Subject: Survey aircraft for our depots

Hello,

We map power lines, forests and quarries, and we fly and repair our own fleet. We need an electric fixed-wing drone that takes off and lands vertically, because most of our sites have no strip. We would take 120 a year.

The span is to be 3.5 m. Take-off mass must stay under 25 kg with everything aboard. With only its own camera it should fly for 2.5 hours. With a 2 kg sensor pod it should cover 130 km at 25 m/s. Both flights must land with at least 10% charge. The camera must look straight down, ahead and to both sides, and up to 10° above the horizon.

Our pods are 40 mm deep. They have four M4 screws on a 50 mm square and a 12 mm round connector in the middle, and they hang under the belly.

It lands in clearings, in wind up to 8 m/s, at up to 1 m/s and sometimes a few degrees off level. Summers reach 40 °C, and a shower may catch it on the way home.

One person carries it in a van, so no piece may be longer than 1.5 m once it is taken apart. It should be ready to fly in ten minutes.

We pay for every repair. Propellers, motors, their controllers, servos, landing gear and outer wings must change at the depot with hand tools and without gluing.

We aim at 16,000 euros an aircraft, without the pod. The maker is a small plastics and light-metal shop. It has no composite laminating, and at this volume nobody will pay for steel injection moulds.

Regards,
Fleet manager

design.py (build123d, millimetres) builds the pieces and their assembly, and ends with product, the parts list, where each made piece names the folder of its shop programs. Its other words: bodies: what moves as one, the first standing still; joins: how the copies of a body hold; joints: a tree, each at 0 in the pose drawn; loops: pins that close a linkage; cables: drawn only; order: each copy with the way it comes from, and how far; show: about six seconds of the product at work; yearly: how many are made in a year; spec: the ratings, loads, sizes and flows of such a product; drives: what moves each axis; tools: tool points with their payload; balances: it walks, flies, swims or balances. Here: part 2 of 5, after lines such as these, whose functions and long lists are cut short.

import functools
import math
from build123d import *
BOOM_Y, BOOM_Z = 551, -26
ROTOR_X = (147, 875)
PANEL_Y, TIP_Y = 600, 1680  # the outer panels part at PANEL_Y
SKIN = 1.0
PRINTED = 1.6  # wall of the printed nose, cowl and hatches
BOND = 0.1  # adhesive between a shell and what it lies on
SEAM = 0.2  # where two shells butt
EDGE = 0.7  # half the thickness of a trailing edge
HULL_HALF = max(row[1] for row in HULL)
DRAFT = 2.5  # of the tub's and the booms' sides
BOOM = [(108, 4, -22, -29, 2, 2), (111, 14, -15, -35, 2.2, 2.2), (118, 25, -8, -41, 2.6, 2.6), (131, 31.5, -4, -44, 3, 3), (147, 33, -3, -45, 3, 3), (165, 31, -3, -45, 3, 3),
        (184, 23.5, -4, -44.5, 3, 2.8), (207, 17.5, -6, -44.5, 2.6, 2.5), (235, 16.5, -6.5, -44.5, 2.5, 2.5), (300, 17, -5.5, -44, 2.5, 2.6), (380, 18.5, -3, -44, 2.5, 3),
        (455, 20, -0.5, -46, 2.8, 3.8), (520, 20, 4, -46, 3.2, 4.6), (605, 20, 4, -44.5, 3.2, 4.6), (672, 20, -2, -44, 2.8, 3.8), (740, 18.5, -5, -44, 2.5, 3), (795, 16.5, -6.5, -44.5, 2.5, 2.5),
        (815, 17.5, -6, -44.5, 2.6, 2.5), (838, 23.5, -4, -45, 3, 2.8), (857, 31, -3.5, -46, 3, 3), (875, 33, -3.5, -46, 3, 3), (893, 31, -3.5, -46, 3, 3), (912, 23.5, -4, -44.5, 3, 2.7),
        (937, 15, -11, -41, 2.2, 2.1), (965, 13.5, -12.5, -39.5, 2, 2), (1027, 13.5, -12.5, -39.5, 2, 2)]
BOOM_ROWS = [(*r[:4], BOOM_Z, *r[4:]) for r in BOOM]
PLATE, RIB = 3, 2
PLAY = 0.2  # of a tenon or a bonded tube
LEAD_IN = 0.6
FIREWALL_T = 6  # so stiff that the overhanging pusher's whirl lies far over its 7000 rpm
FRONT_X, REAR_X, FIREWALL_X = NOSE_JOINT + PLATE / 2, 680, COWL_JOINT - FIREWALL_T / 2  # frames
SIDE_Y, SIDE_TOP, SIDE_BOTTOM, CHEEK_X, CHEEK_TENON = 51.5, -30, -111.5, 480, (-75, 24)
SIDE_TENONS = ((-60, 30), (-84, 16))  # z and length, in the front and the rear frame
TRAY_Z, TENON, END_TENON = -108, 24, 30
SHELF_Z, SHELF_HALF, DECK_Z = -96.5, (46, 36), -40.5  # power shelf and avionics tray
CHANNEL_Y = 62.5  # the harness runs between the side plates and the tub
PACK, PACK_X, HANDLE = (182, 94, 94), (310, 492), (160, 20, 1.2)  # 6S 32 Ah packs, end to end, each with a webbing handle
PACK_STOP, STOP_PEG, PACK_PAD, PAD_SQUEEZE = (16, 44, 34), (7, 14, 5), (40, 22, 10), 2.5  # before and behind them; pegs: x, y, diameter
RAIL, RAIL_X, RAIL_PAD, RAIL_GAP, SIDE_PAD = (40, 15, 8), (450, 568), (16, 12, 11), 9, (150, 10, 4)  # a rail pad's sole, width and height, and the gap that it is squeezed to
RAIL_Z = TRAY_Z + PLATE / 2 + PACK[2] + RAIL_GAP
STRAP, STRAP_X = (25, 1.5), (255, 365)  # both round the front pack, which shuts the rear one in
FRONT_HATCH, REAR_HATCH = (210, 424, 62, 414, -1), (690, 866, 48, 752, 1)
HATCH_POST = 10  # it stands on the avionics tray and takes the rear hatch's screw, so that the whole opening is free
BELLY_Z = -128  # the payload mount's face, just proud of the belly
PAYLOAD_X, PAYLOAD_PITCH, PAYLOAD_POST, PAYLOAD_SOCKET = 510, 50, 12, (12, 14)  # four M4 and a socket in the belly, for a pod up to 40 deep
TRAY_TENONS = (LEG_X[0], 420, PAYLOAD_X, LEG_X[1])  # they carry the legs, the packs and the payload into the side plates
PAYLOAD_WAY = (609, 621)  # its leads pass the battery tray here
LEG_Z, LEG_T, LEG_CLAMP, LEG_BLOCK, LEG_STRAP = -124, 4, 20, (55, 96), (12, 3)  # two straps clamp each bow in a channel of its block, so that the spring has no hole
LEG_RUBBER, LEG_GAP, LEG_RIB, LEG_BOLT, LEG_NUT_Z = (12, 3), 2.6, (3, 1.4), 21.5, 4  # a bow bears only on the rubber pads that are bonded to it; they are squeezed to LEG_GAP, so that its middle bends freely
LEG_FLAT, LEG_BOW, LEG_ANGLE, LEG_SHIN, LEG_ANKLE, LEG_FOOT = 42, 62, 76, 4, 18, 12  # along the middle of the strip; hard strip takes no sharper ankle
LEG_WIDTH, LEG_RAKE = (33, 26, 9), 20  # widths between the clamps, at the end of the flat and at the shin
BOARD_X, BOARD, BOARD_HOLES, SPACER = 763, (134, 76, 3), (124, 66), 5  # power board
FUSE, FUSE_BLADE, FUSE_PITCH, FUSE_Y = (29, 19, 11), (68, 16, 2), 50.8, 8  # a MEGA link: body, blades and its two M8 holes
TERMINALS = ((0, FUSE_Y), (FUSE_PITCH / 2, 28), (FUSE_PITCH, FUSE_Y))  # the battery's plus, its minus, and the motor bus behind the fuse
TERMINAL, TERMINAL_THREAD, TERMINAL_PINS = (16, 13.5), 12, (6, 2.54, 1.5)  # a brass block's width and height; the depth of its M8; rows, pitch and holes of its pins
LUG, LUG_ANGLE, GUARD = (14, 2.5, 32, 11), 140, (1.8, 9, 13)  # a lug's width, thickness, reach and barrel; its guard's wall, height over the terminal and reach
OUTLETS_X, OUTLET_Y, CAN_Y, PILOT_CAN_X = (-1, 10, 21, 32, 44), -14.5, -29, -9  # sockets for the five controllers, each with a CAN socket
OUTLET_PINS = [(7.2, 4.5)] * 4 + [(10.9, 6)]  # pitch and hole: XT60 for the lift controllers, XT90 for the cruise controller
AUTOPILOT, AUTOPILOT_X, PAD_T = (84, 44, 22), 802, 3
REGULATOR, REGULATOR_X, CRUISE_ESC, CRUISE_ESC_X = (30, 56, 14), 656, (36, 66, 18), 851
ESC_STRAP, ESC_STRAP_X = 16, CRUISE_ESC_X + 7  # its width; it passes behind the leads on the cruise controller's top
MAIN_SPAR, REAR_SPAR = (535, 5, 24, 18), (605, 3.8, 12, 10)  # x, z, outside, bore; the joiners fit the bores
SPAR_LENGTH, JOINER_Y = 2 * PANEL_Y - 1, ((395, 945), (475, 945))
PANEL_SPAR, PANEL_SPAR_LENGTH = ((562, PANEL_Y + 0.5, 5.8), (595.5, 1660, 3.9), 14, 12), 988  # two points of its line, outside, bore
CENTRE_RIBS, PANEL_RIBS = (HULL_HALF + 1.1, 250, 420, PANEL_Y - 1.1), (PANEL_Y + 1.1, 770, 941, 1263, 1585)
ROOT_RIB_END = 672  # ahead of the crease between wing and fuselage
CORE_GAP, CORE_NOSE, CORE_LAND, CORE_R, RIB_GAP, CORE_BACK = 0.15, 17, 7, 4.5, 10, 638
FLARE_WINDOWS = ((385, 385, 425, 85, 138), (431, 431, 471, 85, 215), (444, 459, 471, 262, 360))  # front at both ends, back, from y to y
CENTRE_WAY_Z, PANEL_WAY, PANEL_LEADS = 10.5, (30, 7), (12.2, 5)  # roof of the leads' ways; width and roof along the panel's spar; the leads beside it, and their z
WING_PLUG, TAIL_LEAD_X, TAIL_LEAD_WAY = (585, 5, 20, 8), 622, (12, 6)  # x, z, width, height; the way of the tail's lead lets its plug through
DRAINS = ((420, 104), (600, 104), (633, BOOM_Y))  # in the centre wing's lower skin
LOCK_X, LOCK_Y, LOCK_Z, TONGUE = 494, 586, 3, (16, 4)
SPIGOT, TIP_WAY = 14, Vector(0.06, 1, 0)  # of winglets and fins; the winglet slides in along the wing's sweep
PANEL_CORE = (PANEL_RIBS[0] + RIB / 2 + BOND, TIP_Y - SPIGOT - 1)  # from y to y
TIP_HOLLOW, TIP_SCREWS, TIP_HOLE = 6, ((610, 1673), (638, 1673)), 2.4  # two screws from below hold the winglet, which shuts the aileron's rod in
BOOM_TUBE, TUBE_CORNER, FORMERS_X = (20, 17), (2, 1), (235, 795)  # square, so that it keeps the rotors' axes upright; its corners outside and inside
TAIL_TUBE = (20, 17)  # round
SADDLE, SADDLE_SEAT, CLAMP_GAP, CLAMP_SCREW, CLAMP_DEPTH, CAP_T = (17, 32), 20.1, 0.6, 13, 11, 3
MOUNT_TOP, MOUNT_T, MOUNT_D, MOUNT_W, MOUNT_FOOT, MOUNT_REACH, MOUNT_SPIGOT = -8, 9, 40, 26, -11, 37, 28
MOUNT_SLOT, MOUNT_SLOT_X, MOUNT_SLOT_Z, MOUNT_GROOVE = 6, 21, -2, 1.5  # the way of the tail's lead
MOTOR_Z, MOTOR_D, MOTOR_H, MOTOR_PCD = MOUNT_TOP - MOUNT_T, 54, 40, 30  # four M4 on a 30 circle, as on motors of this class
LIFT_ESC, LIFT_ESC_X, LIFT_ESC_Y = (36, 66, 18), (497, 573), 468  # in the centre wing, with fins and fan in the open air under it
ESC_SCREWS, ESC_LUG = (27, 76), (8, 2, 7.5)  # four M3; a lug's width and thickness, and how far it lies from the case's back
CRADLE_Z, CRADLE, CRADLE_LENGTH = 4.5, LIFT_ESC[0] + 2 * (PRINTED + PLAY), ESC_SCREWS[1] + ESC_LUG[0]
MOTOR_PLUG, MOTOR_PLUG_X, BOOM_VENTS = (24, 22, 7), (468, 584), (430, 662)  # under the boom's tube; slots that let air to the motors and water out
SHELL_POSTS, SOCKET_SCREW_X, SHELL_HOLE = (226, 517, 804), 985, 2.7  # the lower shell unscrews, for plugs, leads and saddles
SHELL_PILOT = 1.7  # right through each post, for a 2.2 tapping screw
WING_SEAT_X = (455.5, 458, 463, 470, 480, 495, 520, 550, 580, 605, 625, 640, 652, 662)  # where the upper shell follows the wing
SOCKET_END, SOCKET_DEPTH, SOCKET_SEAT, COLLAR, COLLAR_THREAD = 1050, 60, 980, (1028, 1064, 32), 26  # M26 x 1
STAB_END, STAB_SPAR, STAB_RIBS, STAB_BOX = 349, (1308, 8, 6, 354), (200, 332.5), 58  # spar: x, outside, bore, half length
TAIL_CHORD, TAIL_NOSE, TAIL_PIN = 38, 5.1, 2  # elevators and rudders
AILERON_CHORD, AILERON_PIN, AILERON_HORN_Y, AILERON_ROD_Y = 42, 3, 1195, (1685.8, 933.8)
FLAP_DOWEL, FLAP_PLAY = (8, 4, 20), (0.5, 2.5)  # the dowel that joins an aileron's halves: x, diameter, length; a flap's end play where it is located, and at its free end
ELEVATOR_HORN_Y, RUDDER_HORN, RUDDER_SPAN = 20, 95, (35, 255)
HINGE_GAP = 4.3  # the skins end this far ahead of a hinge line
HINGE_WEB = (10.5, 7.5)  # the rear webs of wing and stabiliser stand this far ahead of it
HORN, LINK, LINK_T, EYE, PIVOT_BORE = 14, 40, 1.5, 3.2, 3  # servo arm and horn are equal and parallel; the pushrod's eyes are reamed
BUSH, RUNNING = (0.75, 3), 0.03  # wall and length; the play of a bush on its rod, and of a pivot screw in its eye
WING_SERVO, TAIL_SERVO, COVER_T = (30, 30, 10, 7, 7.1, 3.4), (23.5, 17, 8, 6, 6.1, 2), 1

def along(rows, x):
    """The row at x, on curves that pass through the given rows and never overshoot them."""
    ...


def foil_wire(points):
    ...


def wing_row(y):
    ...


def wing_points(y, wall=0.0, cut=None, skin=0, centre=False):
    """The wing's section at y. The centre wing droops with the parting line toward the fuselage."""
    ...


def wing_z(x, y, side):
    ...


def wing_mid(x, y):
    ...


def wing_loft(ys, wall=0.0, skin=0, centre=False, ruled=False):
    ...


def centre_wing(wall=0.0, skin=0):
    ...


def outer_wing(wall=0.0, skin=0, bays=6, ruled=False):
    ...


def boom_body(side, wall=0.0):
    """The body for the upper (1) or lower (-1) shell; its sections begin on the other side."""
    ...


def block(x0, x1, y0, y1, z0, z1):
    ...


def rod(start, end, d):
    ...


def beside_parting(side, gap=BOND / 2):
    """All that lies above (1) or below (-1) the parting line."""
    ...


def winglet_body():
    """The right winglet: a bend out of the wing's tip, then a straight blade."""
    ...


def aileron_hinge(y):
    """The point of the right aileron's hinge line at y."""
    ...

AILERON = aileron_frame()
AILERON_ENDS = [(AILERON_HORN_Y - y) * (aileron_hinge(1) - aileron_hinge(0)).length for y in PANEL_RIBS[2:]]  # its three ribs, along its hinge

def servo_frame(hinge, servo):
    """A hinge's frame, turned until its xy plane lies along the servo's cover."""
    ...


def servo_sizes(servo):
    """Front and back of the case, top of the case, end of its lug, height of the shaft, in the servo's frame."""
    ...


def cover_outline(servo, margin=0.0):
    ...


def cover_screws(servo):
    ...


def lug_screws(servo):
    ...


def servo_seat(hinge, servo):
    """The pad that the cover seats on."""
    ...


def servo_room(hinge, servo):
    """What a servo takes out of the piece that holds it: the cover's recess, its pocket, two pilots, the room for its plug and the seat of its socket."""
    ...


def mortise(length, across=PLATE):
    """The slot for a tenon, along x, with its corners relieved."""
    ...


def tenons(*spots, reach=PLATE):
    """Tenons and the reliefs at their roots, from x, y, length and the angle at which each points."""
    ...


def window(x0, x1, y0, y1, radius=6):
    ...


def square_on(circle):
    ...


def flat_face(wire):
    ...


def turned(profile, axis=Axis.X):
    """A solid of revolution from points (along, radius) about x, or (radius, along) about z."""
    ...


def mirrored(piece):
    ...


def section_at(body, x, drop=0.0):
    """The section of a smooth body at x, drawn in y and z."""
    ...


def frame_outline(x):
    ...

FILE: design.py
def make_side_plate():
    """It guides the packs, and hangs the fuselage on both spars."""
    front, back, rail = FRONT_X + PLATE / 2, REAR_X - PLATE / 2, RAIL_Z + RAIL[2]
    tabs, reliefs = tenons((front, *SIDE_TENONS[0], 180), (back, *SIDE_TENONS[1], 0))
    with BuildPart() as part:
        with BuildSketch() as plan:
            Polygon((front, SIDE_BOTTOM + 10), (front + 57, SIDE_BOTTOM), (back, SIDE_BOTTOM), (back, -22), (REAR_SPAR[0] + 12, 12.5), (MAIN_SPAR[0] + 6, 19.8),
                    (MAIN_SPAR[0] - 15, 19.8), (CHEEK_X + 10, rail), (RAIL_X[0] - 26, rail), (RAIL_X[0] - 50, SIDE_TOP), (front, SIDE_TOP), align=None)
            fillet([v for v in plan.vertices() if front + 60 < v.X < back - 1], 10)
            add(tabs)
            add(reliefs, mode=Mode.SUBTRACT)
            add([window(a, b, -92, -40, 10) for a, b in ((215, 300), (314, 392))], mode=Mode.SUBTRACT)
            add([window(406, 466, -92, -34, 10), window(494, 572, -92, -20, 10), window(586, 664, -92, -28, 10)], mode=Mode.SUBTRACT)
            for x, z, d, _ in (MAIN_SPAR, REAR_SPAR):
                with Locations((x, z)):
                    Circle((d + PLAY) / 2, mode=Mode.SUBTRACT)
            with Locations(*[(x, TRAY_Z) for x in TRAY_TENONS]):
                add(mortise(TENON), mode=Mode.SUBTRACT)
            with Locations(Location((CHEEK_X, CHEEK_TENON[0], 0), 90)):
                add(mortise(CHEEK_TENON[1]), mode=Mode.SUBTRACT)
        extrude(amount=PLATE / 2, both=True)
    return part.part


def make_cheek():
    """The half frame between a side plate and the tub."""
    inner = SIDE_Y + PLATE / 2
    tabs, reliefs = tenons((inner, *CHEEK_TENON, 180))
    with BuildPart() as part:
        with BuildSketch():
            add(frame_outline(CHEEK_X))
            with Locations((inner, -100)):
                Rectangle(40, 88, align=(Align.MIN, Align.MIN), mode=Mode.INTERSECT)
            add(tabs)
            add(reliefs, mode=Mode.SUBTRACT)
            with Locations((CHANNEL_Y - 0.5, -46)):
                SlotOverall(58, 10, rotation=90, mode=Mode.SUBTRACT)
        extrude(amount=PLATE / 2, both=True)
    return part.part


def pack_stops():
    """The x of each stop's face, and the way to its back."""
    return [(PACK_X[0] - PACK[0] / 2, -1), (PACK_X[1] + PACK[0] / 2 + PACK_PAD[2] - PAD_SQUEEZE, 1)]


def make_battery_tray():
    front, back, half = FRONT_X + PLATE / 2, REAR_X - PLATE / 2, SIDE_Y - PLATE / 2
    tabs, reliefs = tenons((front, 0, END_TENON, 180), (back, 0, END_TENON, 0), *[(x, side * half, TENON, side * 90) for x in TRAY_TENONS for side in (1, -1)])
    with BuildPart() as part:
        with BuildSketch():
            Polygon((front, -half), (back, -half), (back, half), (front, half), align=None)
            add(tabs)
            add(reliefs, mode=Mode.SUBTRACT)
            add([window(a, b, -34, 34, 10) for a, b in ((226, 268), (344, 392), (406, 472), (486, 574))], mode=Mode.SUBTRACT)
            add(window(*PAYLOAD_WAY, -8, 8, 3), mode=Mode.SUBTRACT)
            with Locations(*[(x + way * STOP_PEG[0], side * STOP_PEG[1]) for x, way in pack_stops() for side in (1, -1)]):
                Circle((STOP_PEG[2] + PLAY) / 2, mode=Mode.SUBTRACT)
            with Locations(*[(x, side * half) for x in STRAP_X for side in (1, -1)]):  # the straps pass here
                RectangleRounded(STRAP[0] + 12, 8, 2, mode=Mode.SUBTRACT)
        extrude(amount=PLATE / 2, both=True)
    return part.part


def make_pack_stop():
    """It is pegged and bonded on the tray; the front one also bears on the front frame."""
    length, width, high = PACK_STOP
    with BuildPart() as part:
        with BuildSketch(Plane.XZ):
            Polygon((0, 0), (length, 0), (length, high), (4, high), (0, high - 9), align=None)
        extrude(amount=width / 2, both=True)
        with BuildSketch(Plane.YZ.offset(length)):
            with Locations((0, high / 2 - 1)), GridLocations(width / 2 - 1, 0, 2, 1):
                RectangleRounded(width / 2 - 3, high - 7, 3)
        extrude(amount=4 - length, mode=Mode.SUBTRACT)
        with BuildSketch():
            with Locations((STOP_PEG[0], STOP_PEG[1]), (STOP_PEG[0], -STOP_PEG[1])):
                Circle(STOP_PEG[2] / 2)
        extrude(amount=-PLATE)
        chamfer(part.edges().group_by(Axis.Z)[0], LEAD_IN)
    return part.part


def make_pack_pad():
    with BuildPart() as part:
        with BuildSketch():
            RectangleRounded(*PACK_PAD[:2], 3)
        extrude(amount=PACK_PAD[2])
    return part.part


def make_pack_rail():
    """It is bonded inside a side plate; the pad under it keeps the rear pack down."""
    length, reach, high = RAIL
    with BuildPart() as part:
        with BuildSketch(Plane.YZ):
            Polygon((-reach, 0), (0, 0), (0, high), (-2, high), (-reach, 3), align=None)
        extrude(amount=length / 2, both=True)
    return part.part


def make_rail_pad():
    """Closed-cell foam; its ramps lead the pack in, and it sticks to its rail along y = 0."""
    half, (sole, wide, high) = RAIL[0] / 2, RAIL_PAD
    with BuildPart() as part:
        with BuildSketch():
            Polygon((-half, 0), (-half, -4), (-sole / 2, -high), (sole / 2, -high), (half, -4), (half, 0), align=None)
        extrude(amount=wide / 2, both=True)
    return part.part


def make_side_pad():
    """It keeps the rear pack in the middle; the pack's round corners lead it in."""
    with BuildPart() as part:
        with BuildSketch():
            RectangleRounded(*SIDE_PAD[:2], 3)
        extrude(amount=SIDE_PAD[2])
    return part.part


def board_screws():
    return [(BOARD_X + sx * BOARD_HOLES[0] / 2, sy * BOARD_HOLES[1] / 2) for sx in (1, -1) for sy in (1, -1)]


def make_power_shelf():
    front, back = REAR_X + PLATE / 2, FIREWALL_X - FIREWALL_T / 2
    tabs, reliefs = zip(tenons((front, 0, END_TENON, 180)), tenons((back, 0, END_TENON, 0), reach=FIREWALL_T))
    with BuildPart() as part:
        with BuildSketch():
            Polygon((front, -SHELF_HALF[0]), (back, -SHELF_HALF[1]), (back, SHELF_HALF[1]), (front, SHELF_HALF[0]), align=None)
            add(tabs)
            add(reliefs, mode=Mode.SUBTRACT)
            add(window(BOARD_X - 55, BOARD_X + 57, -29, 29, 6), mode=Mode.SUBTRACT)
            with Locations(*[(ESC_STRAP_X, side * (CRUISE_ESC[1] / 2 + 4)) for side in (1, -1)]):  # notches for the cruise controller's strap
                RectangleRounded(ESC_STRAP + 2, 10, 2, mode=Mode.SUBTRACT)
            with Locations(*board_screws()):
                Circle(1.7, mode=Mode.SUBTRACT)
        extrude(amount=PLATE / 2, both=True)
    return part.part


def make_avionics_tray():
    """It lifts out through the rear hatch, and so does the power board under it."""
    with BuildPart() as part:
        with BuildSketch():
            add(window(BOARD_X - BOARD[0] / 2, AUTOPILOT_X + 50, -39, 39))
            add(window(AUTOPILOT_X - 28, AUTOPILOT_X + 28, -12, 12), mode=Mode.SUBTRACT)
            with Locations((AUTOPILOT_X - 30, -30.5)):  # the leads from the power board
                SlotOverall(30, 9, mode=Mode.SUBTRACT)
            with Locations((REAR_HATCH[3], 0)):
                Circle((HATCH_POST + PLAY) / 2, mode=Mode.SUBTRACT)
            with Locations(*board_screws()):
                Circle(1.7, mode=Mode.SUBTRACT)
        extrude(amount=PLATE / 2, both=True)
    return part.part


def make_autopilot_pad():
    with BuildPart() as part:
        with BuildSketch():
            RectangleRounded(*AUTOPILOT[:2], 4)
            RectangleRounded(56, 24, 6, mode=Mode.SUBTRACT)
        extrude(amount=PAD_T)
    return part.part


def terminal_pins():
    rows, pitch, _ = TERMINAL_PINS
    return GridLocations(pitch, pitch, rows, rows)


def make_power_board():
    with BuildPart() as part:
        with BuildSketch():
            RectangleRounded(*BOARD[:2], 3)
            with GridLocations(*BOARD_HOLES, 2, 2):
                Circle(1.6, mode=Mode.SUBTRACT)
            with Locations(*TERMINALS), terminal_pins():
                Circle(TERMINAL_PINS[2] / 2, mode=Mode.SUBTRACT)
            for x, (pitch, hole) in zip(OUTLETS_X, OUTLET_PINS):
                with Locations((x, OUTLET_Y)), GridLocations(0, pitch, 1, 2):
                    Circle(hole / 2, mode=Mode.SUBTRACT)
        extrude(amount=BOARD[2])
    return part.part


def make_lug_guard():
    """It stands on the board round a terminal, fences it, and keeps its lug from turning; the fuse's blade leaves it along x."""
    (wide, high), (wall, over, reach) = TERMINAL, GUARD
    half, way = wide / 2 + PLAY, LUG[0] + 2 * PLAY
    with BuildPart() as part:
        with BuildSketch():
            add(window(-FUSE_BLADE[0] / 2 + FUSE_PITCH / 2 - PLAY - wall, half + wall, -half - wall, half + wall, 2))
        extrude(amount=high + over)
        with BuildSketch(Plane.XY.offset(high / 2)):
            Rectangle(reach, way + 2 * wall, rotation=LUG_ANGLE, align=(Align.MIN, Align.CENTER))
        extrude(amount=high / 2 + over)
        add(block(-half, half, -half, half, 0, high), mode=Mode.SUBTRACT)
        with BuildSketch(Plane.XY.offset(high - 0.5)):
            Rectangle(2 * reach, way, rotation=LUG_ANGLE, align=(Align.MIN, Align.CENTER))
            with Locations((FUSE_PITCH / 2, 0)):
                Rectangle(FUSE_BLADE[0] + 2 * PLAY, 2 * half)
        extrude(amount=over + 0.5, mode=Mode.SUBTRACT)
    return part.part


LEG_RUNS = (LEG_FLAT, LEG_BOW * math.radians(LEG_ANGLE), LEG_SHIN, LEG_ANKLE * math.radians(LEG_ANGLE), LEG_FOOT)
LEG_TAPER = (LEG_CLAMP, LEG_FLAT, LEG_RUNS[0] + LEG_RUNS[1])


def leg_edges(s):
    """The strip's front and back edge at s from its middle."""
    s = min(max(abs(s), LEG_TAPER[0]), LEG_TAPER[2])
    k = s > LEG_FLAT
    part = (s - LEG_TAPER[k]) / (LEG_TAPER[k + 1] - LEG_TAPER[k])
    width, middle = LEG_WIDTH[k] + (LEG_WIDTH[k + 1] - LEG_WIDTH[k]) * part, -LEG_RAKE * part * k
    return middle - width / 2, middle + width / 2


def leg_outline(*marks):
    """The flat strip, out to the last of the marks on both sides."""
    marks = [-s for s in marks[::-1]] + list(marks)
    with BuildSketch() as sketch:
        Polygon(*[(leg_edges(s)[1], s) for s in marks], *[(leg_edges(s)[0], s) for s in marks[::-1]], align=None)
    return sketch.sketch


def leg_section(s):
    y, z, slope, left = 0, -LEG_T / 2, 0, s
    for run, bend in zip(LEG_RUNS, (0, 1 / LEG_BOW, 0, -1 / LEG_ANKLE, 0)):
        step = min(max(left, 0), run)
        turn = step * bend
        chord = 2 * math.sin(turn / 2) / bend if bend else step
        y, z, slope, left = y + chord * math.cos(slope + turn / 2), z - chord * math.sin(slope + turn / 2), slope + turn, left - run
    dy, dz = LEG_T / 2 * math.sin(slope), LEG_T / 2 * math.cos(slope)
    front, back = leg_edges(s)
    return Wire.make_polygon([(front, y - dy, z - dz), (back, y - dy, z - dz), (back, y + dy, z + dz), (front, y + dy, z + dz)])


def make_leg_bow():
    """21.5 kg touch down at 1 m/s with 10.6 g, 11 of travel and 630 MPa.
    Four degrees of bank make that 800 MPa, three of pitch as well 930, and the throttle cut on top of both 1090; the strip yields at 1200."""
    marks = [0, LEG_CLAMP, *(sum(LEG_RUNS[:k + 1]) for k in range(5))]
    with BuildPart() as part:
        for k, (a, b) in enumerate(zip(marks, marks[1:])):
            steps = 6 if k in (2, 4) else 1
            add(Solid.make_loft([leg_section(a + (b - a) * i / steps) for i in range(steps + 1)], steps == 1))
        mirror(about=Plane.XZ)
    return part.part


LEG_LEDGE = -LEG_T - LEG_GAP


def make_leg_block():
    """The hard point under the battery tray, which fills a window in the belly; its origin is on the bow's back. The straps seat on its four ledges, and the nuts slide into its slots."""
    top, length, half, channel = TRAY_Z - PLATE / 2 - LEG_Z, LEG_BLOCK[0], LEG_BLOCK[1] / 2, LEG_WIDTH[0] + 1
    inner, outer, belly, mouth = LEG_CLAMP - LEG_STRAP[0] / 2, LEG_CLAMP + LEG_STRAP[0] / 2, BELLY_Z - LEG_Z + 1, 6
    side = [(inner, belly), (inner, LEG_LEDGE), (outer, LEG_LEDGE), (outer, belly + 0.5), (half - 9, belly + 3), (half, mouth - 1.5), (half, top)]
    rib = inner - PLAY
    roof = [(rib - LEG_RIB[0], LEG_GAP), (rib - LEG_RIB[0], LEG_GAP - LEG_RIB[1]), (rib, LEG_GAP - LEG_RIB[1]), (rib, LEG_GAP), (outer + 1, LEG_GAP), (half, mouth), (half, LEG_LEDGE)]
    with BuildPart() as part:
        with BuildSketch(Plane.YZ):
            Polygon(*side, *[(-y, z) for y, z in side[::-1]], align=None)
        extrude(amount=length / 2, both=True)
        with BuildSketch(Plane.YZ):  # the channel opens toward its ends, for the bow to spring in; a rib inside each pad keeps it in the middle
            Polygon(*[(-y, z) for y, z in roof], *roof[::-1], align=None)
        extrude(amount=channel / 2, both=True, mode=Mode.SUBTRACT)
        with BuildSketch(Plane.XY.offset(mouth + 1.5)):  # pockets leave a beam over each pad
            RectangleRounded(channel, 2 * inner, 3)
            with GridLocations(0, half + outer, 1, 2):
                RectangleRounded(channel, half - outer - 6, 3)
        extrude(amount=top, mode=Mode.SUBTRACT)
        with BuildSketch(Plane.XY.offset(LEG_NUT_Z)):
            with GridLocations(2 * LEG_BOLT, 2 * LEG_CLAMP, 2, 2):
                RegularPolygon(3.6, 6, major_radius=False)
            with GridLocations(2 * LEG_BOLT + 10, 2 * LEG_CLAMP, 2, 2):
                Rectangle(10, 7.2)
        extrude(amount=5.4, mode=Mode.SUBTRACT)
        with GridLocations(2 * LEG_BOLT, 2 * LEG_CLAMP, 2, 2):
            Hole(2.25)
    return part.part


def make_leg_strap():
    with BuildPart() as part:
        with BuildSketch():
            RectangleRounded(LEG_BLOCK[0], LEG_STRAP[0], 4)
            with GridLocations(2 * LEG_BOLT, 0, 2, 1):
                Circle(2.25, mode=Mode.SUBTRACT)
        extrude(amount=LEG_STRAP[1])
    return part.part


def make_leg_pad():
    with BuildPart() as part:
        with BuildSketch():
            RectangleRounded(LEG_WIDTH[0], LEG_RUBBER[0], 3)
        extrude(amount=LEG_RUBBER[1])
    return part.part


def make_payload_mount():
    """The hard point for a pod: it is bonded under the battery tray, and its posts come out through the belly, to its origin."""
    top, (socket, deep) = TRAY_Z - PLATE / 2 - BELLY_Z, PAYLOAD_SOCKET
    with BuildPart() as part:
        with BuildSketch(Plane.XY.offset(top)):
            RectangleRounded(PAYLOAD_PITCH + 16, 88, 4)
        extrude(amount=-3)
        with BuildSketch():
            Circle(socket / 2 + 2)
            with GridLocations(PAYLOAD_PITCH, PAYLOAD_PITCH, 2, 2):
                Circle(PAYLOAD_POST / 2)
        extrude(amount=top)
        with GridLocations(PAYLOAD_PITCH, PAYLOAD_PITCH, 2, 2):
            Cylinder(2.5, 12, align=(Align.CENTER, Align.CENTER, Align.MIN), mode=Mode.SUBTRACT)
        add([rod((0, 0, 0), (0, 0, deep), socket + PLAY), rod((0, 0, deep - 3), (socket, 0, deep - 3), 5)], mode=Mode.SUBTRACT)
    return part.part


# ---------------------------------------------------------------- wing
def centre_skin_holes():
    with BuildSketch() as sketch:
        add(window(LIFT_ESC_X[0] - 2, REAR_SPAR[0] + 20, BOOM_Y - 18, BOOM_Y + 18, 3))
        with Locations(*[(x, LIFT_ESC_Y) for x in LIFT_ESC_X]):
            RectangleRounded(LIFT_ESC[0] + 1.5, CRADLE_LENGTH + 1.5, 2.5)
        with Locations((LOCK_X, LOCK_Y)):
            Circle(4.5)
        with Locations(*DRAINS):
            Circle(3)
    return sketch.sketch


@functools.cache
def make_right_centre_skin():
    with BuildPart() as part:
        add(centre_wing())
        add(block(250, 800, HULL_HALF + SEAM, PANEL_Y - SEAM / 2, -80, 80), mode=Mode.INTERSECT)
        add(beside_parting(-1), mode=Mode.INTERSECT)
        add(centre_wing(SKIN, -1), mode=Mode.SUBTRACT)
        with BuildSketch():
            add(centre_skin_holes())
        extrude(amount=-20, mode=Mode.SUBTRACT)
    return part.part


def make_left_centre_skin():
    return mirrored(make_right_centre_skin())


def seen_from_above(sketch, place, height=0.0):
    """The outline that a sketch in a nearly level frame has on the xy plane."""
    plane = Plane(place)
    origin = plane.from_local_coords((0, 0, height))
    return sketch.moved(Location(Plane((origin.X, origin.Y, 0), x_dir=(plane.x_dir.X, plane.x_dir.Y, 0), z_dir=(0, 0, plane.z_dir.Z))))


def panel_skin_holes(side):
    holes = [seen_from_above(window(-HINGE_GAP, 70, AILERON_ENDS[2] + 0.5, AILERON_ENDS[0] - 0.5, 2), AILERON)]
    return holes + [seen_from_above(cover_outline(WING_SERVO, 0.6), servo_frame(AILERON, WING_SERVO), WING_SERVO[4])] * (side < 0)


def tip_screws():
    """Where the winglet's screws bear on the lower skin, and the way out of it."""
    return [(Vector(x, y, wing_z(x, y, -1)), Vector(wing_z(x + 0.5, y, -1) - wing_z(x - 0.5, y, -1), wing_z(x, y + 0.5, -1) - wing_z(x, y - 0.5, -1), -1).normalized()) for x, y in TIP_SCREWS]


@functools.cache
def panel_skin(side):
    with BuildPart() as part:
        add(outer_wing())
        add(block(400, 800, PANEL_Y + SEAM / 2, TIP_Y, *sorted((side * BOND / 2, side * 40))), mode=Mode.INTERSECT)
        add(outer_wing(SKIN, side), mode=Mode.SUBTRACT)
        for hole in panel_skin_holes(side):
            extrude(hole, amount=30, both=True, mode=Mode.SUBTRACT)
        if side < 0:
            add([rod(point + out, point - out * 3, TIP_HOLE) for point, out in tip_screws()], mode=Mode.SUBTRACT)
    return part.part


def make_right_upper_skin():
    return panel_skin(1)


def make_right_lower_skin():
    return panel_skin(-1)


def make_left_upper_skin():
    return mirrored(panel_skin(1))


def make_left_lower_skin():
    return mirrored(panel_skin(-1))


def panel_spar_at(y):
    a, b = Vector(PANEL_SPAR[0]), Vector(PANEL_SPAR[1])
    return a + (b - a) * ((y - a.Y) / (b.Y - a.Y))


def rib_of(y):
    """The wing's rib at y, drawn in x and z."""
    centre, hinged, at_root, at_joint = y < PANEL_Y, y >= PANEL_RIBS[2], y == CENTRE_RIBS[0], abs(y - PANEL_Y) < RIB
    hinge, nose = aileron_hinge(y), wing_row(y)[0] + CORE_NOSE + 1
    end = hinge.X - HINGE_WEB[0] + RIB / 2 if hinged else ROOT_RIB_END if at_root else None
    points = wing_points(y + RIB / 2, SKIN + BOND * (1 + at_root), end, centre=centre)
    tubes = [(x, z, d if centre else bore) for x, z, d, bore in (MAIN_SPAR, REAR_SPAR) if y < JOINER_Y[0][1]]
    tubes += [(panel_spar_at(y).X, panel_spar_at(y).Z, PANEL_SPAR[2] + 0.1)] * (not centre)
    with BuildPart() as part:
        with BuildSketch():
            add(flat_face(foil_wire(points)))
            if hinged:
                with Locations((hinge.X - 8, hinge.Z)):
                    SlotOverall(25, 9)
                with Locations((hinge.X, hinge.Z)):
                    Circle((AILERON_PIN + 0.1) / 2, mode=Mode.SUBTRACT)
            for x, z, d in tubes:
                with Locations((x, z)):
                    Circle((d + PLAY) / 2, mode=Mode.SUBTRACT)
            if at_joint:
                with Locations(WING_PLUG[:2]):
                    RectangleRounded(WING_PLUG[2] + PLAY, WING_PLUG[3] + PLAY, 2, mode=Mode.SUBTRACT)
                with Locations((LOCK_X, LOCK_Z)):
                    add(mortise(TONGUE[0] + PLAY, TONGUE[1] + PLAY), mode=Mode.SUBTRACT)
            else:
                with Locations((nose, 0)):  # the core's nose runs past
                    Rectangle(40, 60, align=(Align.MAX, Align.CENTER), mode=Mode.SUBTRACT)
                first = LIFT_ESC_X[0] - 27 if centre else min(tubes[0][0] - 23, panel_spar_at(y).X - 26)
                for x in range(round(first), round(nose + 10), -27):  # lightening holes
                    with Locations((x, round(wing_mid(x, y), 1))):
                        Circle(round(0.27 * (wing_z(x, y, 1) - wing_z(x, y, -1))), mode=Mode.SUBTRACT)
                if centre:  # the harness
                    for x, length in zip(LIFT_ESC_X, (24, 42)):  # an XT60 plug passes
                        with Locations((x, MAIN_SPAR[1])):
                            SlotOverall(length, 10, mode=Mode.SUBTRACT)
                    with Locations((TAIL_LEAD_X, 3.5)):
                        SlotOverall(*TAIL_LEAD_WAY, mode=Mode.SUBTRACT)
                else:  # the leads of compass and servo
                    with Locations(*[(panel_spar_at(y).X + side * PANEL_LEADS[0], PANEL_LEADS[1]) for side in (-1, 1)[:1 + (y < AILERON_HORN_Y)]]):
                        Circle(2.25, mode=Mode.SUBTRACT)
        extrude(amount=RIB / 2, both=True)
    return part.part


def make_root_rib():
    return rib_of(CENTRE_RIBS[0])


def make_flare_rib():
    return rib_of(CENTRE_RIBS[1])


def make_centre_rib():
    return rib_of(CENTRE_RIBS[2])


def make_end_rib():
    return rib_of(CENTRE_RIBS[3])


def make_panel_root_rib():
    return rib_of(PANEL_RIBS[0])


def make_joiner_rib():
    return rib_of(PANEL_RIBS[1])


def make_inner_hinge_rib():
    return rib_of(PANEL_RIBS[2])


def make_middle_hinge_rib():
    return rib_of(PANEL_RIBS[3])


def make_outer_hinge_rib():
    return rib_of(PANEL_RIBS[4])


def core_window(front, back, start, end):
    """Its front and back edge are given at both ends."""
    with BuildSketch() as sketch:
        Polygon((front[0], start), (back[0], start), (back[1], end), (front[1], end), align=None)
        fillet(sketch.vertices(), CORE_R)
    return sketch.sketch


def rib_gaps(ribs):
    return [window(wing_row(y)[0] + CORE_NOSE, 750, y - RIB_GAP / 2, y + RIB_GAP / 2, CORE_R) for y in ribs]


def core_plan(outline, cuts):
    """A core seen from above, with stock ahead of its nose; its inside corners are rounded for the router."""
    with BuildSketch() as sketch:
        Polygon(*outline, align=None)
        add(cuts, mode=Mode.SUBTRACT)
    return sketch.sketch


def centre_core_plan():
    """It ends against the saddles, and so sets the booms' distance; only its nose runs on to the end rib."""
    root, tip, saddle = CENTRE_RIBS[0] + RIB / 2 + BOND, CENTRE_RIBS[3] - RIB / 2 - BOND, BOOM_Y - SADDLE[1] / 2 - BOND
    edge, half = RIB_GAP / 2 + CORE_LAND, CRADLE / 2 + BOND
    bays = [(root + CORE_LAND, CENTRE_RIBS[1] - edge), (CENTRE_RIBS[1] + edge, CENTRE_RIBS[2] - edge), (CENTRE_RIBS[2] + edge, 750)]
    cuts = [window(x - half, x + half, *bay, CORE_R) for x in LIFT_ESC_X for bay in bays] + [core_window((a, b), (back, back), *span) for a, b, back, *span in FLARE_WINDOWS]
    outline = [(wing_row(root)[0] - 12, root), (CORE_BACK, root), (CORE_BACK, saddle), (LIFT_ESC_X[0], saddle), (LIFT_ESC_X[0], tip), (wing_row(root)[0] - 12, tip)]
    return core_plan(outline, cuts + rib_gaps(CENTRE_RIBS[1:3]))


def panel_core_plan():
    def nose(*span):
        return [wing_row(y)[0] + CORE_NOSE for y in span]

    def spar(off, *span):
        return [panel_spar_at(y).X + off for y in span]

    def hinge(off, *span):
        return [aileron_hinge(y).X + off for y in span]

    (root, tip), stop = PANEL_CORE, AILERON_ROD_Y[1] - 0.5  # the aileron's rod ends against the stop
    edge, web, beside, joiner = RIB_GAP / 2 + CORE_LAND, -HINGE_WEB[0] - RIB / 2 - PLAY, PANEL_WAY[0] / 2 + 6, [MAIN_SPAR[0] - MAIN_SPAR[3] / 2 - CORE_LAND] * 2
    bays = [(root - 2 * CORE_R, PANEL_RIBS[1] - edge), *[(a + edge, b - edge) for a, b in zip(PANEL_RIBS[1:], PANEL_RIBS[2:])]]
    last, servo = (bays[3][0], bays[3][1] - 80), (AILERON_HORN_Y - 90, PANEL_RIBS[3] + RIB_GAP / 2 - 1)
    cuts = [core_window(nose(*bay), joiner, *bay) for bay in bays[:2]] + [core_window(nose(*bay), spar(-beside, *bay), *bay) for bay in (bays[2], last)]
    cuts += [core_window(spar(beside, *bays[3]), hinge(web - 6, *bays[3]), *bays[3]), core_window(hinge(servo_sizes(WING_SERVO)[0] - 5, *servo), (750, 750), *servo),
             window(WING_PLUG[0] - 11, WING_PLUG[0] + 11, root - 2 * CORE_R, root + 70, CORE_R), core_window(hinge(web, stop, tip + 9), (750, 750), stop, tip + 9)]
    outline = [(wing_row(root)[0] - 12, root), (*hinge(8, root), root), (*hinge(8, tip), tip), (wing_row(root)[0] - 12, tip)]
    return core_plan(outline, cuts + rib_gaps(PANEL_RIBS[1:]))


def core_ways(centre):
    """The ways that open to a core's underside: the middles of their ends and their width. Those for leads have a flat roof there, those for tubes a round one about that line."""
    if centre:
        span = (HULL_HALF - 10, BOOM_Y)
        flat = [[*(Vector(x, y, z) for y in span), wide] for x, z, wide in (*((x, CENTRE_WAY_Z, CRADLE + 2 * BOND) for x in LIFT_ESC_X), (TAIL_LEAD_X, 5.5, TAIL_LEAD_WAY[0]))]
        return flat, [[*(Vector(x, y, z) for y in span), d + PLAY] for x, z, d, _ in (MAIN_SPAR, REAR_SPAR)]
    start, ends = PANEL_Y - 10, [panel_spar_at(y) for y in (PANEL_Y - 10, TIP_Y)]
    tubes = [[Vector(x, start, z), Vector(x, PANEL_RIBS[2], z), bore + BOND] for x, z, _, bore in (MAIN_SPAR, REAR_SPAR)]
    return [[*(Vector(p.X, p.Y, PANEL_WAY[1]) for p in ends), PANEL_WAY[0]]], [*tubes, [ends[0], panel_spar_at(PANEL_RIBS[4]), PANEL_SPAR[2] + PLAY]]


def core_body(centre):
    root, tip = PANEL_CORE
    return centre_wing(SKIN + CORE_GAP) if centre else wing_loft([root + (tip - root) * k / 4 for k in range(5)], SKIN + CORE_GAP)


@functools.cache
def core_of(centre):
    flat, tubes = core_ways(centre)
    with BuildPart() as part:
        extrude(centre_core_plan() if centre else panel_core_plan(), amount=40, both=True)
        add(core_body(centre), mode=Mode.INTERSECT)
        for ways, round_roof in ((flat, False), (tubes, True)):
            for start, end, wide in ways:
                with BuildSketch(Plane(start, x_dir=(end - start).cross(Vector(0, 0, 1)), z_dir=start - end)):
                    Rectangle(wide, 50, align=(Align.CENTER, Align.MAX))
                    if round_roof:
                        Circle(wide / 2)
                extrude(amount=-(end - start).length, mode=Mode.SUBTRACT)
    return part.part


def make_right_centre_core():
    return core_of(True)


def make_right_panel_core():
    return core_of(False)


def make_left_centre_core():
    return mirrored(core_of(True))


def make_left_panel_core():
    return mirrored(core_of(False))


def web_of(bay):
    """The rear web between two hinge ribs: x along the hinge, y down from it."""
    corners = []
    for y, at, side in ((PANEL_RIBS[2 + k], AILERON_ENDS[k] + 0.25 + (1 if k > bay else -1) * (RIB / 2 + 0.15), s) for k, s in ((bay + 1, 1), (bay, 1), (bay, -1), (bay + 1, -1))):
        hinge = aileron_hinge(y)
        corners.append((at, hinge.Z - wing_z(hinge.X - HINGE_WEB[0] + RIB / 2, y, side) + side * (SKIN + BOND)))
    with BuildPart() as part:
        with BuildSketch():
            Polygon(*corners, align=None)
        extrude(amount=RIB / 2, both=True)
    return part.part


def make_inner_web():
    return web_of(0)


def make_outer_web():
    return web_of(1)


def make_lock_block():
    """It stands against the centre wing's end rib; a screw from below holds the outer panel's tongue in it."""
    length = 2 * (PANEL_Y - SEAM / 2 - RIB - LOCK_Y)
    with BuildPart() as part:
        with BuildSketch(Plane.XZ):
            with Locations((0, 0.5)):
                RectangleRounded(TONGUE[0] + 10, 11, 2)
            with Locations((0, 0.2)):
                Rectangle(TONGUE[0] + 0.6, TONGUE[1] + 0.4, mode=Mode.SUBTRACT)
        extrude(amount=length / 2, both=True)
        Hole(2.25)
    return part.part


def make_lock_tongue():
    """Its origin is the tapped hole; its head is bonded behind the panel's root rib."""
    half, neck = TONGUE[0] / 2, PANEL_Y + SEAM / 2 + RIB - LOCK_Y
    with BuildPart() as part:
        with BuildSketch():
            Polygon((2 - half, -8), (half - 2, -8), (half, -4), (half, neck), (half + 6, neck), (half + 6, neck + 8), (-half - 6, neck + 8), (-half - 6, neck), (-half, neck), (-half, -4), align=None)
            Circle(2, mode=Mode.SUBTRACT)  # M4
        extrude(amount=TONGUE[1] / 2, both=True)
    return part.part


@functools.cache
def make_right_winglet():
    def spigot(wall, start, end):
        return Solid.extrude(Face(foil_wire([Vector(x, TIP_Y, z) + TIP_WAY * start for x, z in wing_points(TIP_Y, wall)])), TIP_WAY * (end - start))

    with BuildPart() as part:
        add(winglet_body())
        add(spigot(SKIN + BOND, -SPIGOT, 1))
        add(spigot(SKIN + BOND + 1.2, -SPIGOT - 1, TIP_HOLLOW).cut(*[rod(point, point - out * 30, 7) for point, out in tip_screws()]), mode=Mode.SUBTRACT)
        add([rod(point, point - out * 8, 1.7) for point, out in tip_screws()], mode=Mode.SUBTRACT)
    return part.part


def make_left_winglet():
    return mirrored(make_right_winglet())


@functools.cache
def make_right_servo_box():
    front, back, _, end, _ = servo_sizes(WING_SERVO)
    with BuildPart() as part:
        add(wing_loft([AILERON_HORN_Y - 30, AILERON_HORN_Y + 66], SKIN + BOND, ruled=True))
        add(block(front - 4.5, -HINGE_WEB[0] - RIB / 2 - PLAY, end - 13, 15, -4.5, 20).moved(AILERON), mode=Mode.INTERSECT)
        add(servo_seat(AILERON, WING_SERVO))
        add(servo_room(AILERON, WING_SERVO), mode=Mode.SUBTRACT)
    return part.part


def make_left_servo_box():
    return mirrored(make_right_servo_box())

# ---------------------------------------------------------------- control surfaces and their drives
def horn_outline():
    with BuildSketch() as sketch:
        Polygon((4, 0), (14, 0), (14, 3), (0.7 * EYE, HORN + 0.7 * EYE), (-0.7 * EYE, HORN - 0.7 * EYE), (4, 5), align=None)
        with Locations((0, HORN)):
            Circle(EYE)
    return sketch.sketch


def surface_section(y, radius, chord, drop, wall=0.0):
    """A round nose about the hinge, and straight faces to the trailing edge; with wall, the room inside."""
    tail = Vector(chord, drop)
    lean, way = math.acos((radius - EDGE) / tail.length), math.atan2(drop, chord)
    normals = [Vector(math.cos(way + side * lean), math.sin(way + side * lean)) for side in (1, -1)]
    last = (radius - wall - 0.6) / (radius - EDGE) if wall else 1
    nose = [n * (radius - wall) for n in normals]
    edge = [p + (tail + n * (EDGE - wall) - p) * last for p, n in zip(nose, normals)]
    a, b, c, d, e = ((p.X, y, p.Y) for p in (nose[0], Vector(wall - radius, 0), nose[1], edge[1], edge[0]))
    return Wire([Edge.make_three_point_arc(a, b, c), Edge.make_line(c, d), Edge.make_line(d, e), Edge.make_line(e, a)])


def bush_ends(ends):
    """Where each of a flap's two bushes begins, and the way into the flap."""
    return [(Vector(0, end[0], 0), Vector(0, way, 0)) for end, way in zip(ends, (1, -1))]


def surface_of(ends, chord, pin, servo, solid=(4, 4)):
    """A hollow flap between two ends (y, nose radius, drop of the trailing edge), solid so far at its ends, and at its horn or middle. Its rod bears only in the bushes."""
    def body(a, b, wall=0.0):
        return Solid.make_loft([surface_section(y, (row := along(ends, y))[1], chord, row[2], wall) for y in (a, b)], True)

    start, end = ends[0][0], ends[1][0]
    horn = start < 0 < end
    middle = 0 if horn else (start + end) / 2
    with BuildPart() as part:
        add(body(start, end))
        add([body(start + solid[0], middle - 4, 0.8), body(middle + 4, end - solid[1], 0.8)], mode=Mode.SUBTRACT)
        add(rod((0, start - 1, 0), (0, end + 1, 0), pin + 0.5), mode=Mode.SUBTRACT)
        add([rod(point - way, point + way * BUSH[1], pin + 2 * BUSH[0] + PLAY) for point, way in bush_ends(ends)], mode=Mode.SUBTRACT)
        add([rod((FLAP_DOWEL[0], y - deep - 1, 0.2 * drop), (FLAP_DOWEL[0], y + deep + 1, 0.2 * drop), FLAP_DOWEL[1] + PLAY) for (y, _, drop), deep in zip(ends, solid)], mode=Mode.SUBTRACT)  # for dowel or powder
        if horn:
            add(block(-3, 14.1, -1.1, 1.1, 4, 12).fuse(block(3.9, 14.1, -1.1, 1.1, 0, 5)).moved(Rot(0, servo[5], 0)), mode=Mode.SUBTRACT)
    return part.part


def aileron_ends(bay):
    """The middle rib locates both halves, and the dowel passes behind it."""
    ends = []
    for k, way in ((bay + 1, 1), (bay, -1)):
        hinge = aileron_hinge(PANEL_RIBS[2 + k])
        ends.append((AILERON_ENDS[k] + way * (RIB / 2 + FLAP_PLAY[k != 1]), (wing_z(hinge.X, hinge.Y, 1) - wing_z(hinge.X, hinge.Y, -1)) / 2, hinge.Z))
    return ends


ELEVATOR_ENDS = [(ELEVATOR_HORN_Y - y, TAIL_NOSE, 0) for y in (STAB_RIBS[1] - RIB / 2 - FLAP_PLAY[1], 2.5 + FLAP_PLAY[0])]
RUDDER_ENDS = [(y - RUDDER_HORN, TAIL_NOSE, 0) for y in RUDDER_SPAN]


@functools.cache
def aileron_of(bay):
    return surface_of(aileron_ends(bay), AILERON_CHORD, AILERON_PIN, WING_SERVO, [FLAP_DOWEL[2] / 2 if k == 1 else 4 for k in (bay + 1, bay)])


def make_right_inner_aileron():
    return aileron_of(0)


def make_right_outer_aileron():
    return aileron_of(1)


def make_left_inner_aileron():
    return mirrored(aileron_of(0))


def make_left_outer_aileron():
    return mirrored(aileron_of(1))


def make_right_elevator():
    return surface_of(ELEVATOR_ENDS, TAIL_CHORD, TAIL_PIN, TAIL_SERVO)


def make_left_elevator():
    return mirrored(make_right_elevator())


def make_right_rudder():
    return surface_of(RUDDER_ENDS, TAIL_CHORD, TAIL_PIN, TAIL_SERVO)


def make_left_rudder():
    return mirrored(make_right_rudder())


def hinge_rod(d, start, end):
    with BuildPart() as part:
        with BuildSketch(Plane.XZ.offset(-start)):
            Circle(d / 2)
        extrude(amount=start - end)
    return part.part


AILERON_ROD = (AILERON_PIN, *(AILERON_HORN_Y - y for y in AILERON_ROD_Y))  # dry in bushes and ribs
ELEVATOR_ROD = (TAIL_PIN, -STAB_RIBS[1] - 1, STAB_RIBS[1] + 1)
RUDDER_ROD = (TAIL_PIN, RUDDER_SPAN[0] - RUDDER_HORN - 18, RUDDER_SPAN[1] - RUDDER_HORN + 9)


def make_aileron_rod():
    return hinge_rod(AILERON_ROD[0], (AILERON_ROD[1] - AILERON_ROD[2]) / 2, (AILERON_ROD[2] - AILERON_ROD[1]) / 2)


def make_elevator_rod():
    return hinge_rod(*ELEVATOR_ROD)


def make_rudder_rod():
    return hinge_rod(RUDDER_ROD[0], (RUDDER_ROD[1] - RUDDER_ROD[2]) / 2, (RUDDER_ROD[2] - RUDDER_ROD[1]) / 2)


def make_horn():
    with BuildPart() as part:
        with BuildSketch():
            add(horn_outline())
            with Locations((0, HORN)):
                Circle(1, mode=Mode.SUBTRACT)  # M2
        extrude(amount=1, both=True)
    return part.part


def make_pushrod():
    with BuildPart() as part:
        with BuildSketch():
            Rectangle(LINK, 3.5)
            with GridLocations(LINK, 0, 2, 1):
                Circle(EYE + 0.3)
                Circle(PIVOT_BORE / 2, mode=Mode.SUBTRACT)
        extrude(amount=LINK_T / 2, both=True)
    return part.part


def cover_of(servo):
    """The servo is screwed to it, and its arm swings in the slot."""
    with BuildPart() as part:
        with BuildSketch():
            add(cover_outline(servo))
            with Locations((-LINK + 0.5, 0)):
                RectangleRounded(15, 3.4, 1, mode=Mode.SUBTRACT)
            with Locations(*cover_screws(servo), *lug_screws(servo)):
                Circle(1.2, mode=Mode.SUBTRACT)
        extrude(amount=COVER_T / 2, both=True)
    return part.part


def make_wing_servo_cover():
    return cover_of(WING_SERVO)


def make_tail_servo_cover():
    return cover_of(TAIL_SERVO)


# ---------------------------------------------------------------- booms
def wing_seat():
    """Points of the upper shell's edge under the wing, on its right side."""
    points = []
    for x in WING_SEAT_X:
        under = min(wing_z(max(x + 1, wing_row(y)[0]), y, -1) for y in (BOOM_Y - 17, BOOM_Y + 17)) - 0.7
        _, half, top, _, mid, above, _ = along(BOOM_ROWS, x)
        lean = math.tan(math.radians(DRAFT)) * (under - mid)
        points.append((x, (half - lean) * (1 - ((under - mid) / (top - mid)) ** above) ** (1 / above) - 0.8, under))
    return points


@functools.cache
def wing_saddle_outline():
    """Where the boom's upper shell is cut away for the wing."""
    points = [p[:2] for p in wing_seat()]
    loop = [(WING_SEAT_X[0] - 2, 0), *[(x, -y) for x, y in points], (WING_SEAT_X[-1] + 6, 0), *points[::-1]]
    return Sketch([flat_face(Wire([Edge.make_spline([Vector(p) for p in loop], periodic=True)]))])


def boom_belly(x):
    return along(BOOM, x)[3]


def boom_holes(side):
    with BuildSketch() as sketch:
        if side > 0:
            add(wing_saddle_outline())
            with Locations(*[(x + dx, dy) for x in ROTOR_X for dx, dy in square_on(MOTOR_PCD)]):
                Circle(4.1)
        else:
            with Locations(*[(x, 0) for x in ROTOR_X]):
                Circle(MOTOR_D / 2 + 1.5)
            with Locations(*[(x, 0) for x in BOOM_VENTS]):
                SlotOverall(44, 7)
    return sketch.sketch


def boom_shell(side):
    with BuildPart() as part:
        add(boom_body(side))
        add(block(0, BOOM[-1][0], -50, 50, *sorted((BOOM_Z + side * BOND / 2, BOOM_Z + side * 50))), mode=Mode.INTERSECT)
        add(boom_body(side, SKIN), mode=Mode.SUBTRACT)
        with BuildSketch(Plane.XY.offset(BOOM_Z)):
            add(boom_holes(side))
        extrude(amount=side * 50, mode=Mode.SUBTRACT)
        if side > 0:  # the steep sides end in a blunt edge
            with BuildSketch(Plane.XZ):
                Polygon((WING_SEAT_X[0], 20), *[(x, z) for x, _, z in wing_seat()], (WING_SEAT_X[-1], 20), align=None)
            extrude(amount=30, both=True, mode=Mode.SUBTRACT)
        else:
            add([rod((x, 0, BOOM_Z), (x, 0, BOOM_Z - 30), SHELL_HOLE) for x in (*SHELL_POSTS, SOCKET_SCREW_X)], mode=Mode.SUBTRACT)
    return part.part


def make_upper_boom_shell():
    return boom_shell(1)


def make_lower_boom_shell():
    return boom_shell(-1)


def tube_seat():
    with BuildSketch() as sketch:
        RectangleRounded(BOOM_TUBE[0] + PLAY, BOOM_TUBE[0] + PLAY, TUBE_CORNER[0])
    return sketch.sketch


def make_boom_former():
    """It rides on the boom's tube; the motor's leads are laid in under it."""
    with BuildPart() as part:
        with BuildSketch():
            add(section_at(boom_body(1, SKIN + BOND), FORMERS_X[0], BOOM_Z))
            with Locations((0, -1.5)):
                Rectangle(50, 30, align=(Align.CENTER, Align.MIN), mode=Mode.INTERSECT)
            add(tube_seat(), mode=Mode.SUBTRACT)
            with Locations((0, BOOM_TUBE[0] / 2)):  # the tail's lead
                SlotOverall(8, 4, rotation=90, mode=Mode.SUBTRACT)
        extrude(amount=RIB / 2, both=True)
    return part.part


def make_boom_stop():
    """It is bonded on the boom's tube, and fits between the saddles."""
    with BuildPart() as part:
        with BuildSketch():
            RectangleRounded(REAR_SPAR[0] - MAIN_SPAR[0] - SADDLE[0] - PLAY, BOOM_TUBE[0] - 2 * TUBE_CORNER[0], 1)
        extrude(amount=RIB / 2, both=True)
    return part.part


def shell_post(x):
    """It is bonded under the boom's tube, and takes a screw of the lower shell; its origin is on the boom's axis."""
    with BuildPart() as part:
        with BuildSketch(Plane.YZ):
            add(section_at(boom_body(1, SKIN + BOND), x, BOOM_Z))
            Rectangle(8, 30, align=(Align.CENTER, Align.MAX), mode=Mode.INTERSECT)
            add(tube_seat(), mode=Mode.SUBTRACT)
        extrude(amount=5, both=True)
        Hole(SHELL_PILOT / 2, BOOM_Z - boom_belly(x))
    return part.part


def make_short_post():
    return shell_post(SHELL_POSTS[0])


def make_long_post():
    return shell_post(SHELL_POSTS[1])


SADDLE_FOOT = CLAMP_GAP - BOOM_TUBE[0] / 2


def saddle_side(spar):
    high = spar[1] - BOOM_Z
    with BuildSketch() as sketch:
        with Locations((0, SADDLE_FOOT)):
            Rectangle(SADDLE[0], high - SADDLE_FOOT, align=(Align.CENTER, Align.MIN))
        with Locations((0, high)):
            Circle(spar[2] / 2 + 2.5)
        if spar is MAIN_SPAR:
            fillet([v for v in sketch.vertices() if 5 < v.Y < high - 1], 6)
        with Locations((0, high)):
            Circle((spar[2] + PLAY) / 2, mode=Mode.SUBTRACT)
    return sketch.sketch


def saddle_of(spar):
    """It takes the boom's tube, and is bonded on a spar while a jig holds all four seats level and parallel; its origin is on the boom's axis."""
    with BuildPart() as part:
        with BuildSketch(Plane.XZ):
            add(saddle_side(spar))
        extrude(amount=SADDLE[1] / 2, both=True)
        add(block(-20, 20, -SADDLE_SEAT / 2, SADDLE_SEAT / 2, SADDLE_FOOT, BOOM_TUBE[0] / 2), mode=Mode.SUBTRACT)
        add([rod((0, y, SADDLE_FOOT), (0, y, SADDLE_FOOT + CLAMP_DEPTH), 3) for y in (CLAMP_SCREW, -CLAMP_SCREW)], mode=Mode.SUBTRACT)  # M3
    return part.part


def make_main_saddle():
    return saddle_of(MAIN_SPAR)


def make_rear_saddle():
    return saddle_of(REAR_SPAR)


def make_saddle_cap():
    with BuildPart() as part:
        with BuildSketch():
            RectangleRounded(SADDLE[0], SADDLE[1] + 2, 2)
            with GridLocations(0, 2 * CLAMP_SCREW, 1, 2):
                Circle(1.7, mode=Mode.SUBTRACT)
        extrude(amount=CAP_T)
    return part.part


def mount_plan(ways, reach=MOUNT_REACH):
    with BuildSketch() as sketch:
        Circle(MOUNT_D / 2)
        for way in ways:
            with Locations((way * reach / 2, 0)):
                Rectangle(reach, MOUNT_W)
        fillet([v for v in sketch.vertices() if abs(math.hypot(v.X, v.Y) - MOUNT_D / 2) < 0.01 and abs(abs(v.Y) - MOUNT_W / 2) < 0.01], 6)
    return sketch.sketch


def spigot_outline(ways, way):
    """Round for the tail's socket, square for the boom's tube."""
    size = BOOM_TUBE[1] - 0.1
    with BuildSketch() as sketch:
        if len(ways) > 1 and way > 0:
            Circle(size / 2)
        else:
            RectangleRounded(size, size, TUBE_CORNER[1] + 0.5)
    return sketch.sketch


def mount_of(ways):
    """A bridge over the motor, with a spigot for each tube; its origin is where the motor's axis meets the boom's."""
    top, under = MOUNT_TOP - BOOM_Z, MOTOR_Z - BOOM_Z
    with BuildPart() as part:
        with BuildSketch(Plane.XY.offset(top)):
            add(mount_plan(ways))
        extrude(amount=MOUNT_FOOT - top)
        add(rod((0, 0, under), (0, 0, -20), MOTOR_D + 3), mode=Mode.SUBTRACT)
        for way in ways:
            with BuildSketch(Plane.YZ.offset(way * MOUNT_REACH)):
                add(spigot_outline(ways, way))
            extrude(amount=way * MOUNT_SPIGOT)
            chamfer(part.faces().sort_by(Axis.X)[-(way > 0)].edges(), LEAD_IN)
        with Locations(Plane.XY.offset(top)), Locations(*square_on(MOTOR_PCD)):
            Hole(2.25)
        if len(ways) > 1:  # the tail's lead lies in a groove over the motor, and drops through a slot into the rear spigot
            add(block(-MOUNT_REACH, MOUNT_REACH, -MOUNT_SLOT / 2, MOUNT_SLOT / 2, top - MOUNT_GROOVE, 30), mode=Mode.SUBTRACT)
            with BuildSketch(Plane.XY.offset(MOUNT_SLOT_Z)):
                with Locations((MOUNT_SLOT_X + 30, 0)):
                    SlotOverall(60, MOUNT_SLOT)
            extrude(amount=30, mode=Mode.SUBTRACT)
    return part.part


def make_front_mount():
    return mount_of((1,))


def make_rear_mount():
    return mount_of((1, -1))


def make_controller_cradle():
    """It is bonded in a window of the core. The controller's lugs are screwed to its four bosses, and it comes out from below."""
    wide, _, drop = ESC_LUG
    with BuildPart() as part:
        with BuildSketch(Plane.XZ):
            with Locations((0, PRINTED)):
                Rectangle(CRADLE, 10, align=(Align.CENTER, Align.MAX))
            Rectangle(CRADLE - 2 * PRINTED, 10, align=(Align.CENTER, Align.MAX), mode=Mode.SUBTRACT)
        extrude(amount=CRADLE_LENGTH / 2, both=True)
        with BuildSketch():
            with GridLocations(ESC_SCREWS[0] + 2, ESC_SCREWS[1], 2, 2):
                Rectangle(wide + 2, wide)
        extrude(amount=-drop - PLAY)
        with GridLocations(*ESC_SCREWS, 2, 2):
            Hole(2)
        with BuildSketch():
            RectangleRounded(LIFT_ESC[0] - 12, LIFT_ESC[1] - 12, 6)
        extrude(amount=PRINTED, mode=Mode.SUBTRACT)
    return part.part


SOCKET_START = ROTOR_X[1] + MOUNT_REACH


def make_tail_socket():
    """It is bonded on the rear mount; the tail's tube slides into it, and the collar screws on it."""
    front, bore, step = BOOM_TUBE[1] / 2, (TAIL_TUBE[0] + PLAY) / 2, SOCKET_END - SOCKET_DEPTH
    thread, seat = COLLAR_THREAD / 2, BOOM[-1][1] - SKIN - BOND
    with BuildPart() as part:
        add(turned([(SOCKET_START, front), (step, front), (step, bore), (SOCKET_END - 2, bore), (SOCKET_END, bore + 1), (SOCKET_END, thread - 1), (SOCKET_END - 1, thread),
                    (COLLAR[0] + 4, thread), (COLLAR[0] + 3, seat), (SOCKET_SEAT, seat), (SOCKET_SEAT - 4, 10.5), (SOCKET_START, 10.5)]))
        add(rod((SOCKET_SCREW_X, 0, 0), (SOCKET_SCREW_X, 0, -20), 2.5), mode=Mode.SUBTRACT)  # M2.5
    return part.part
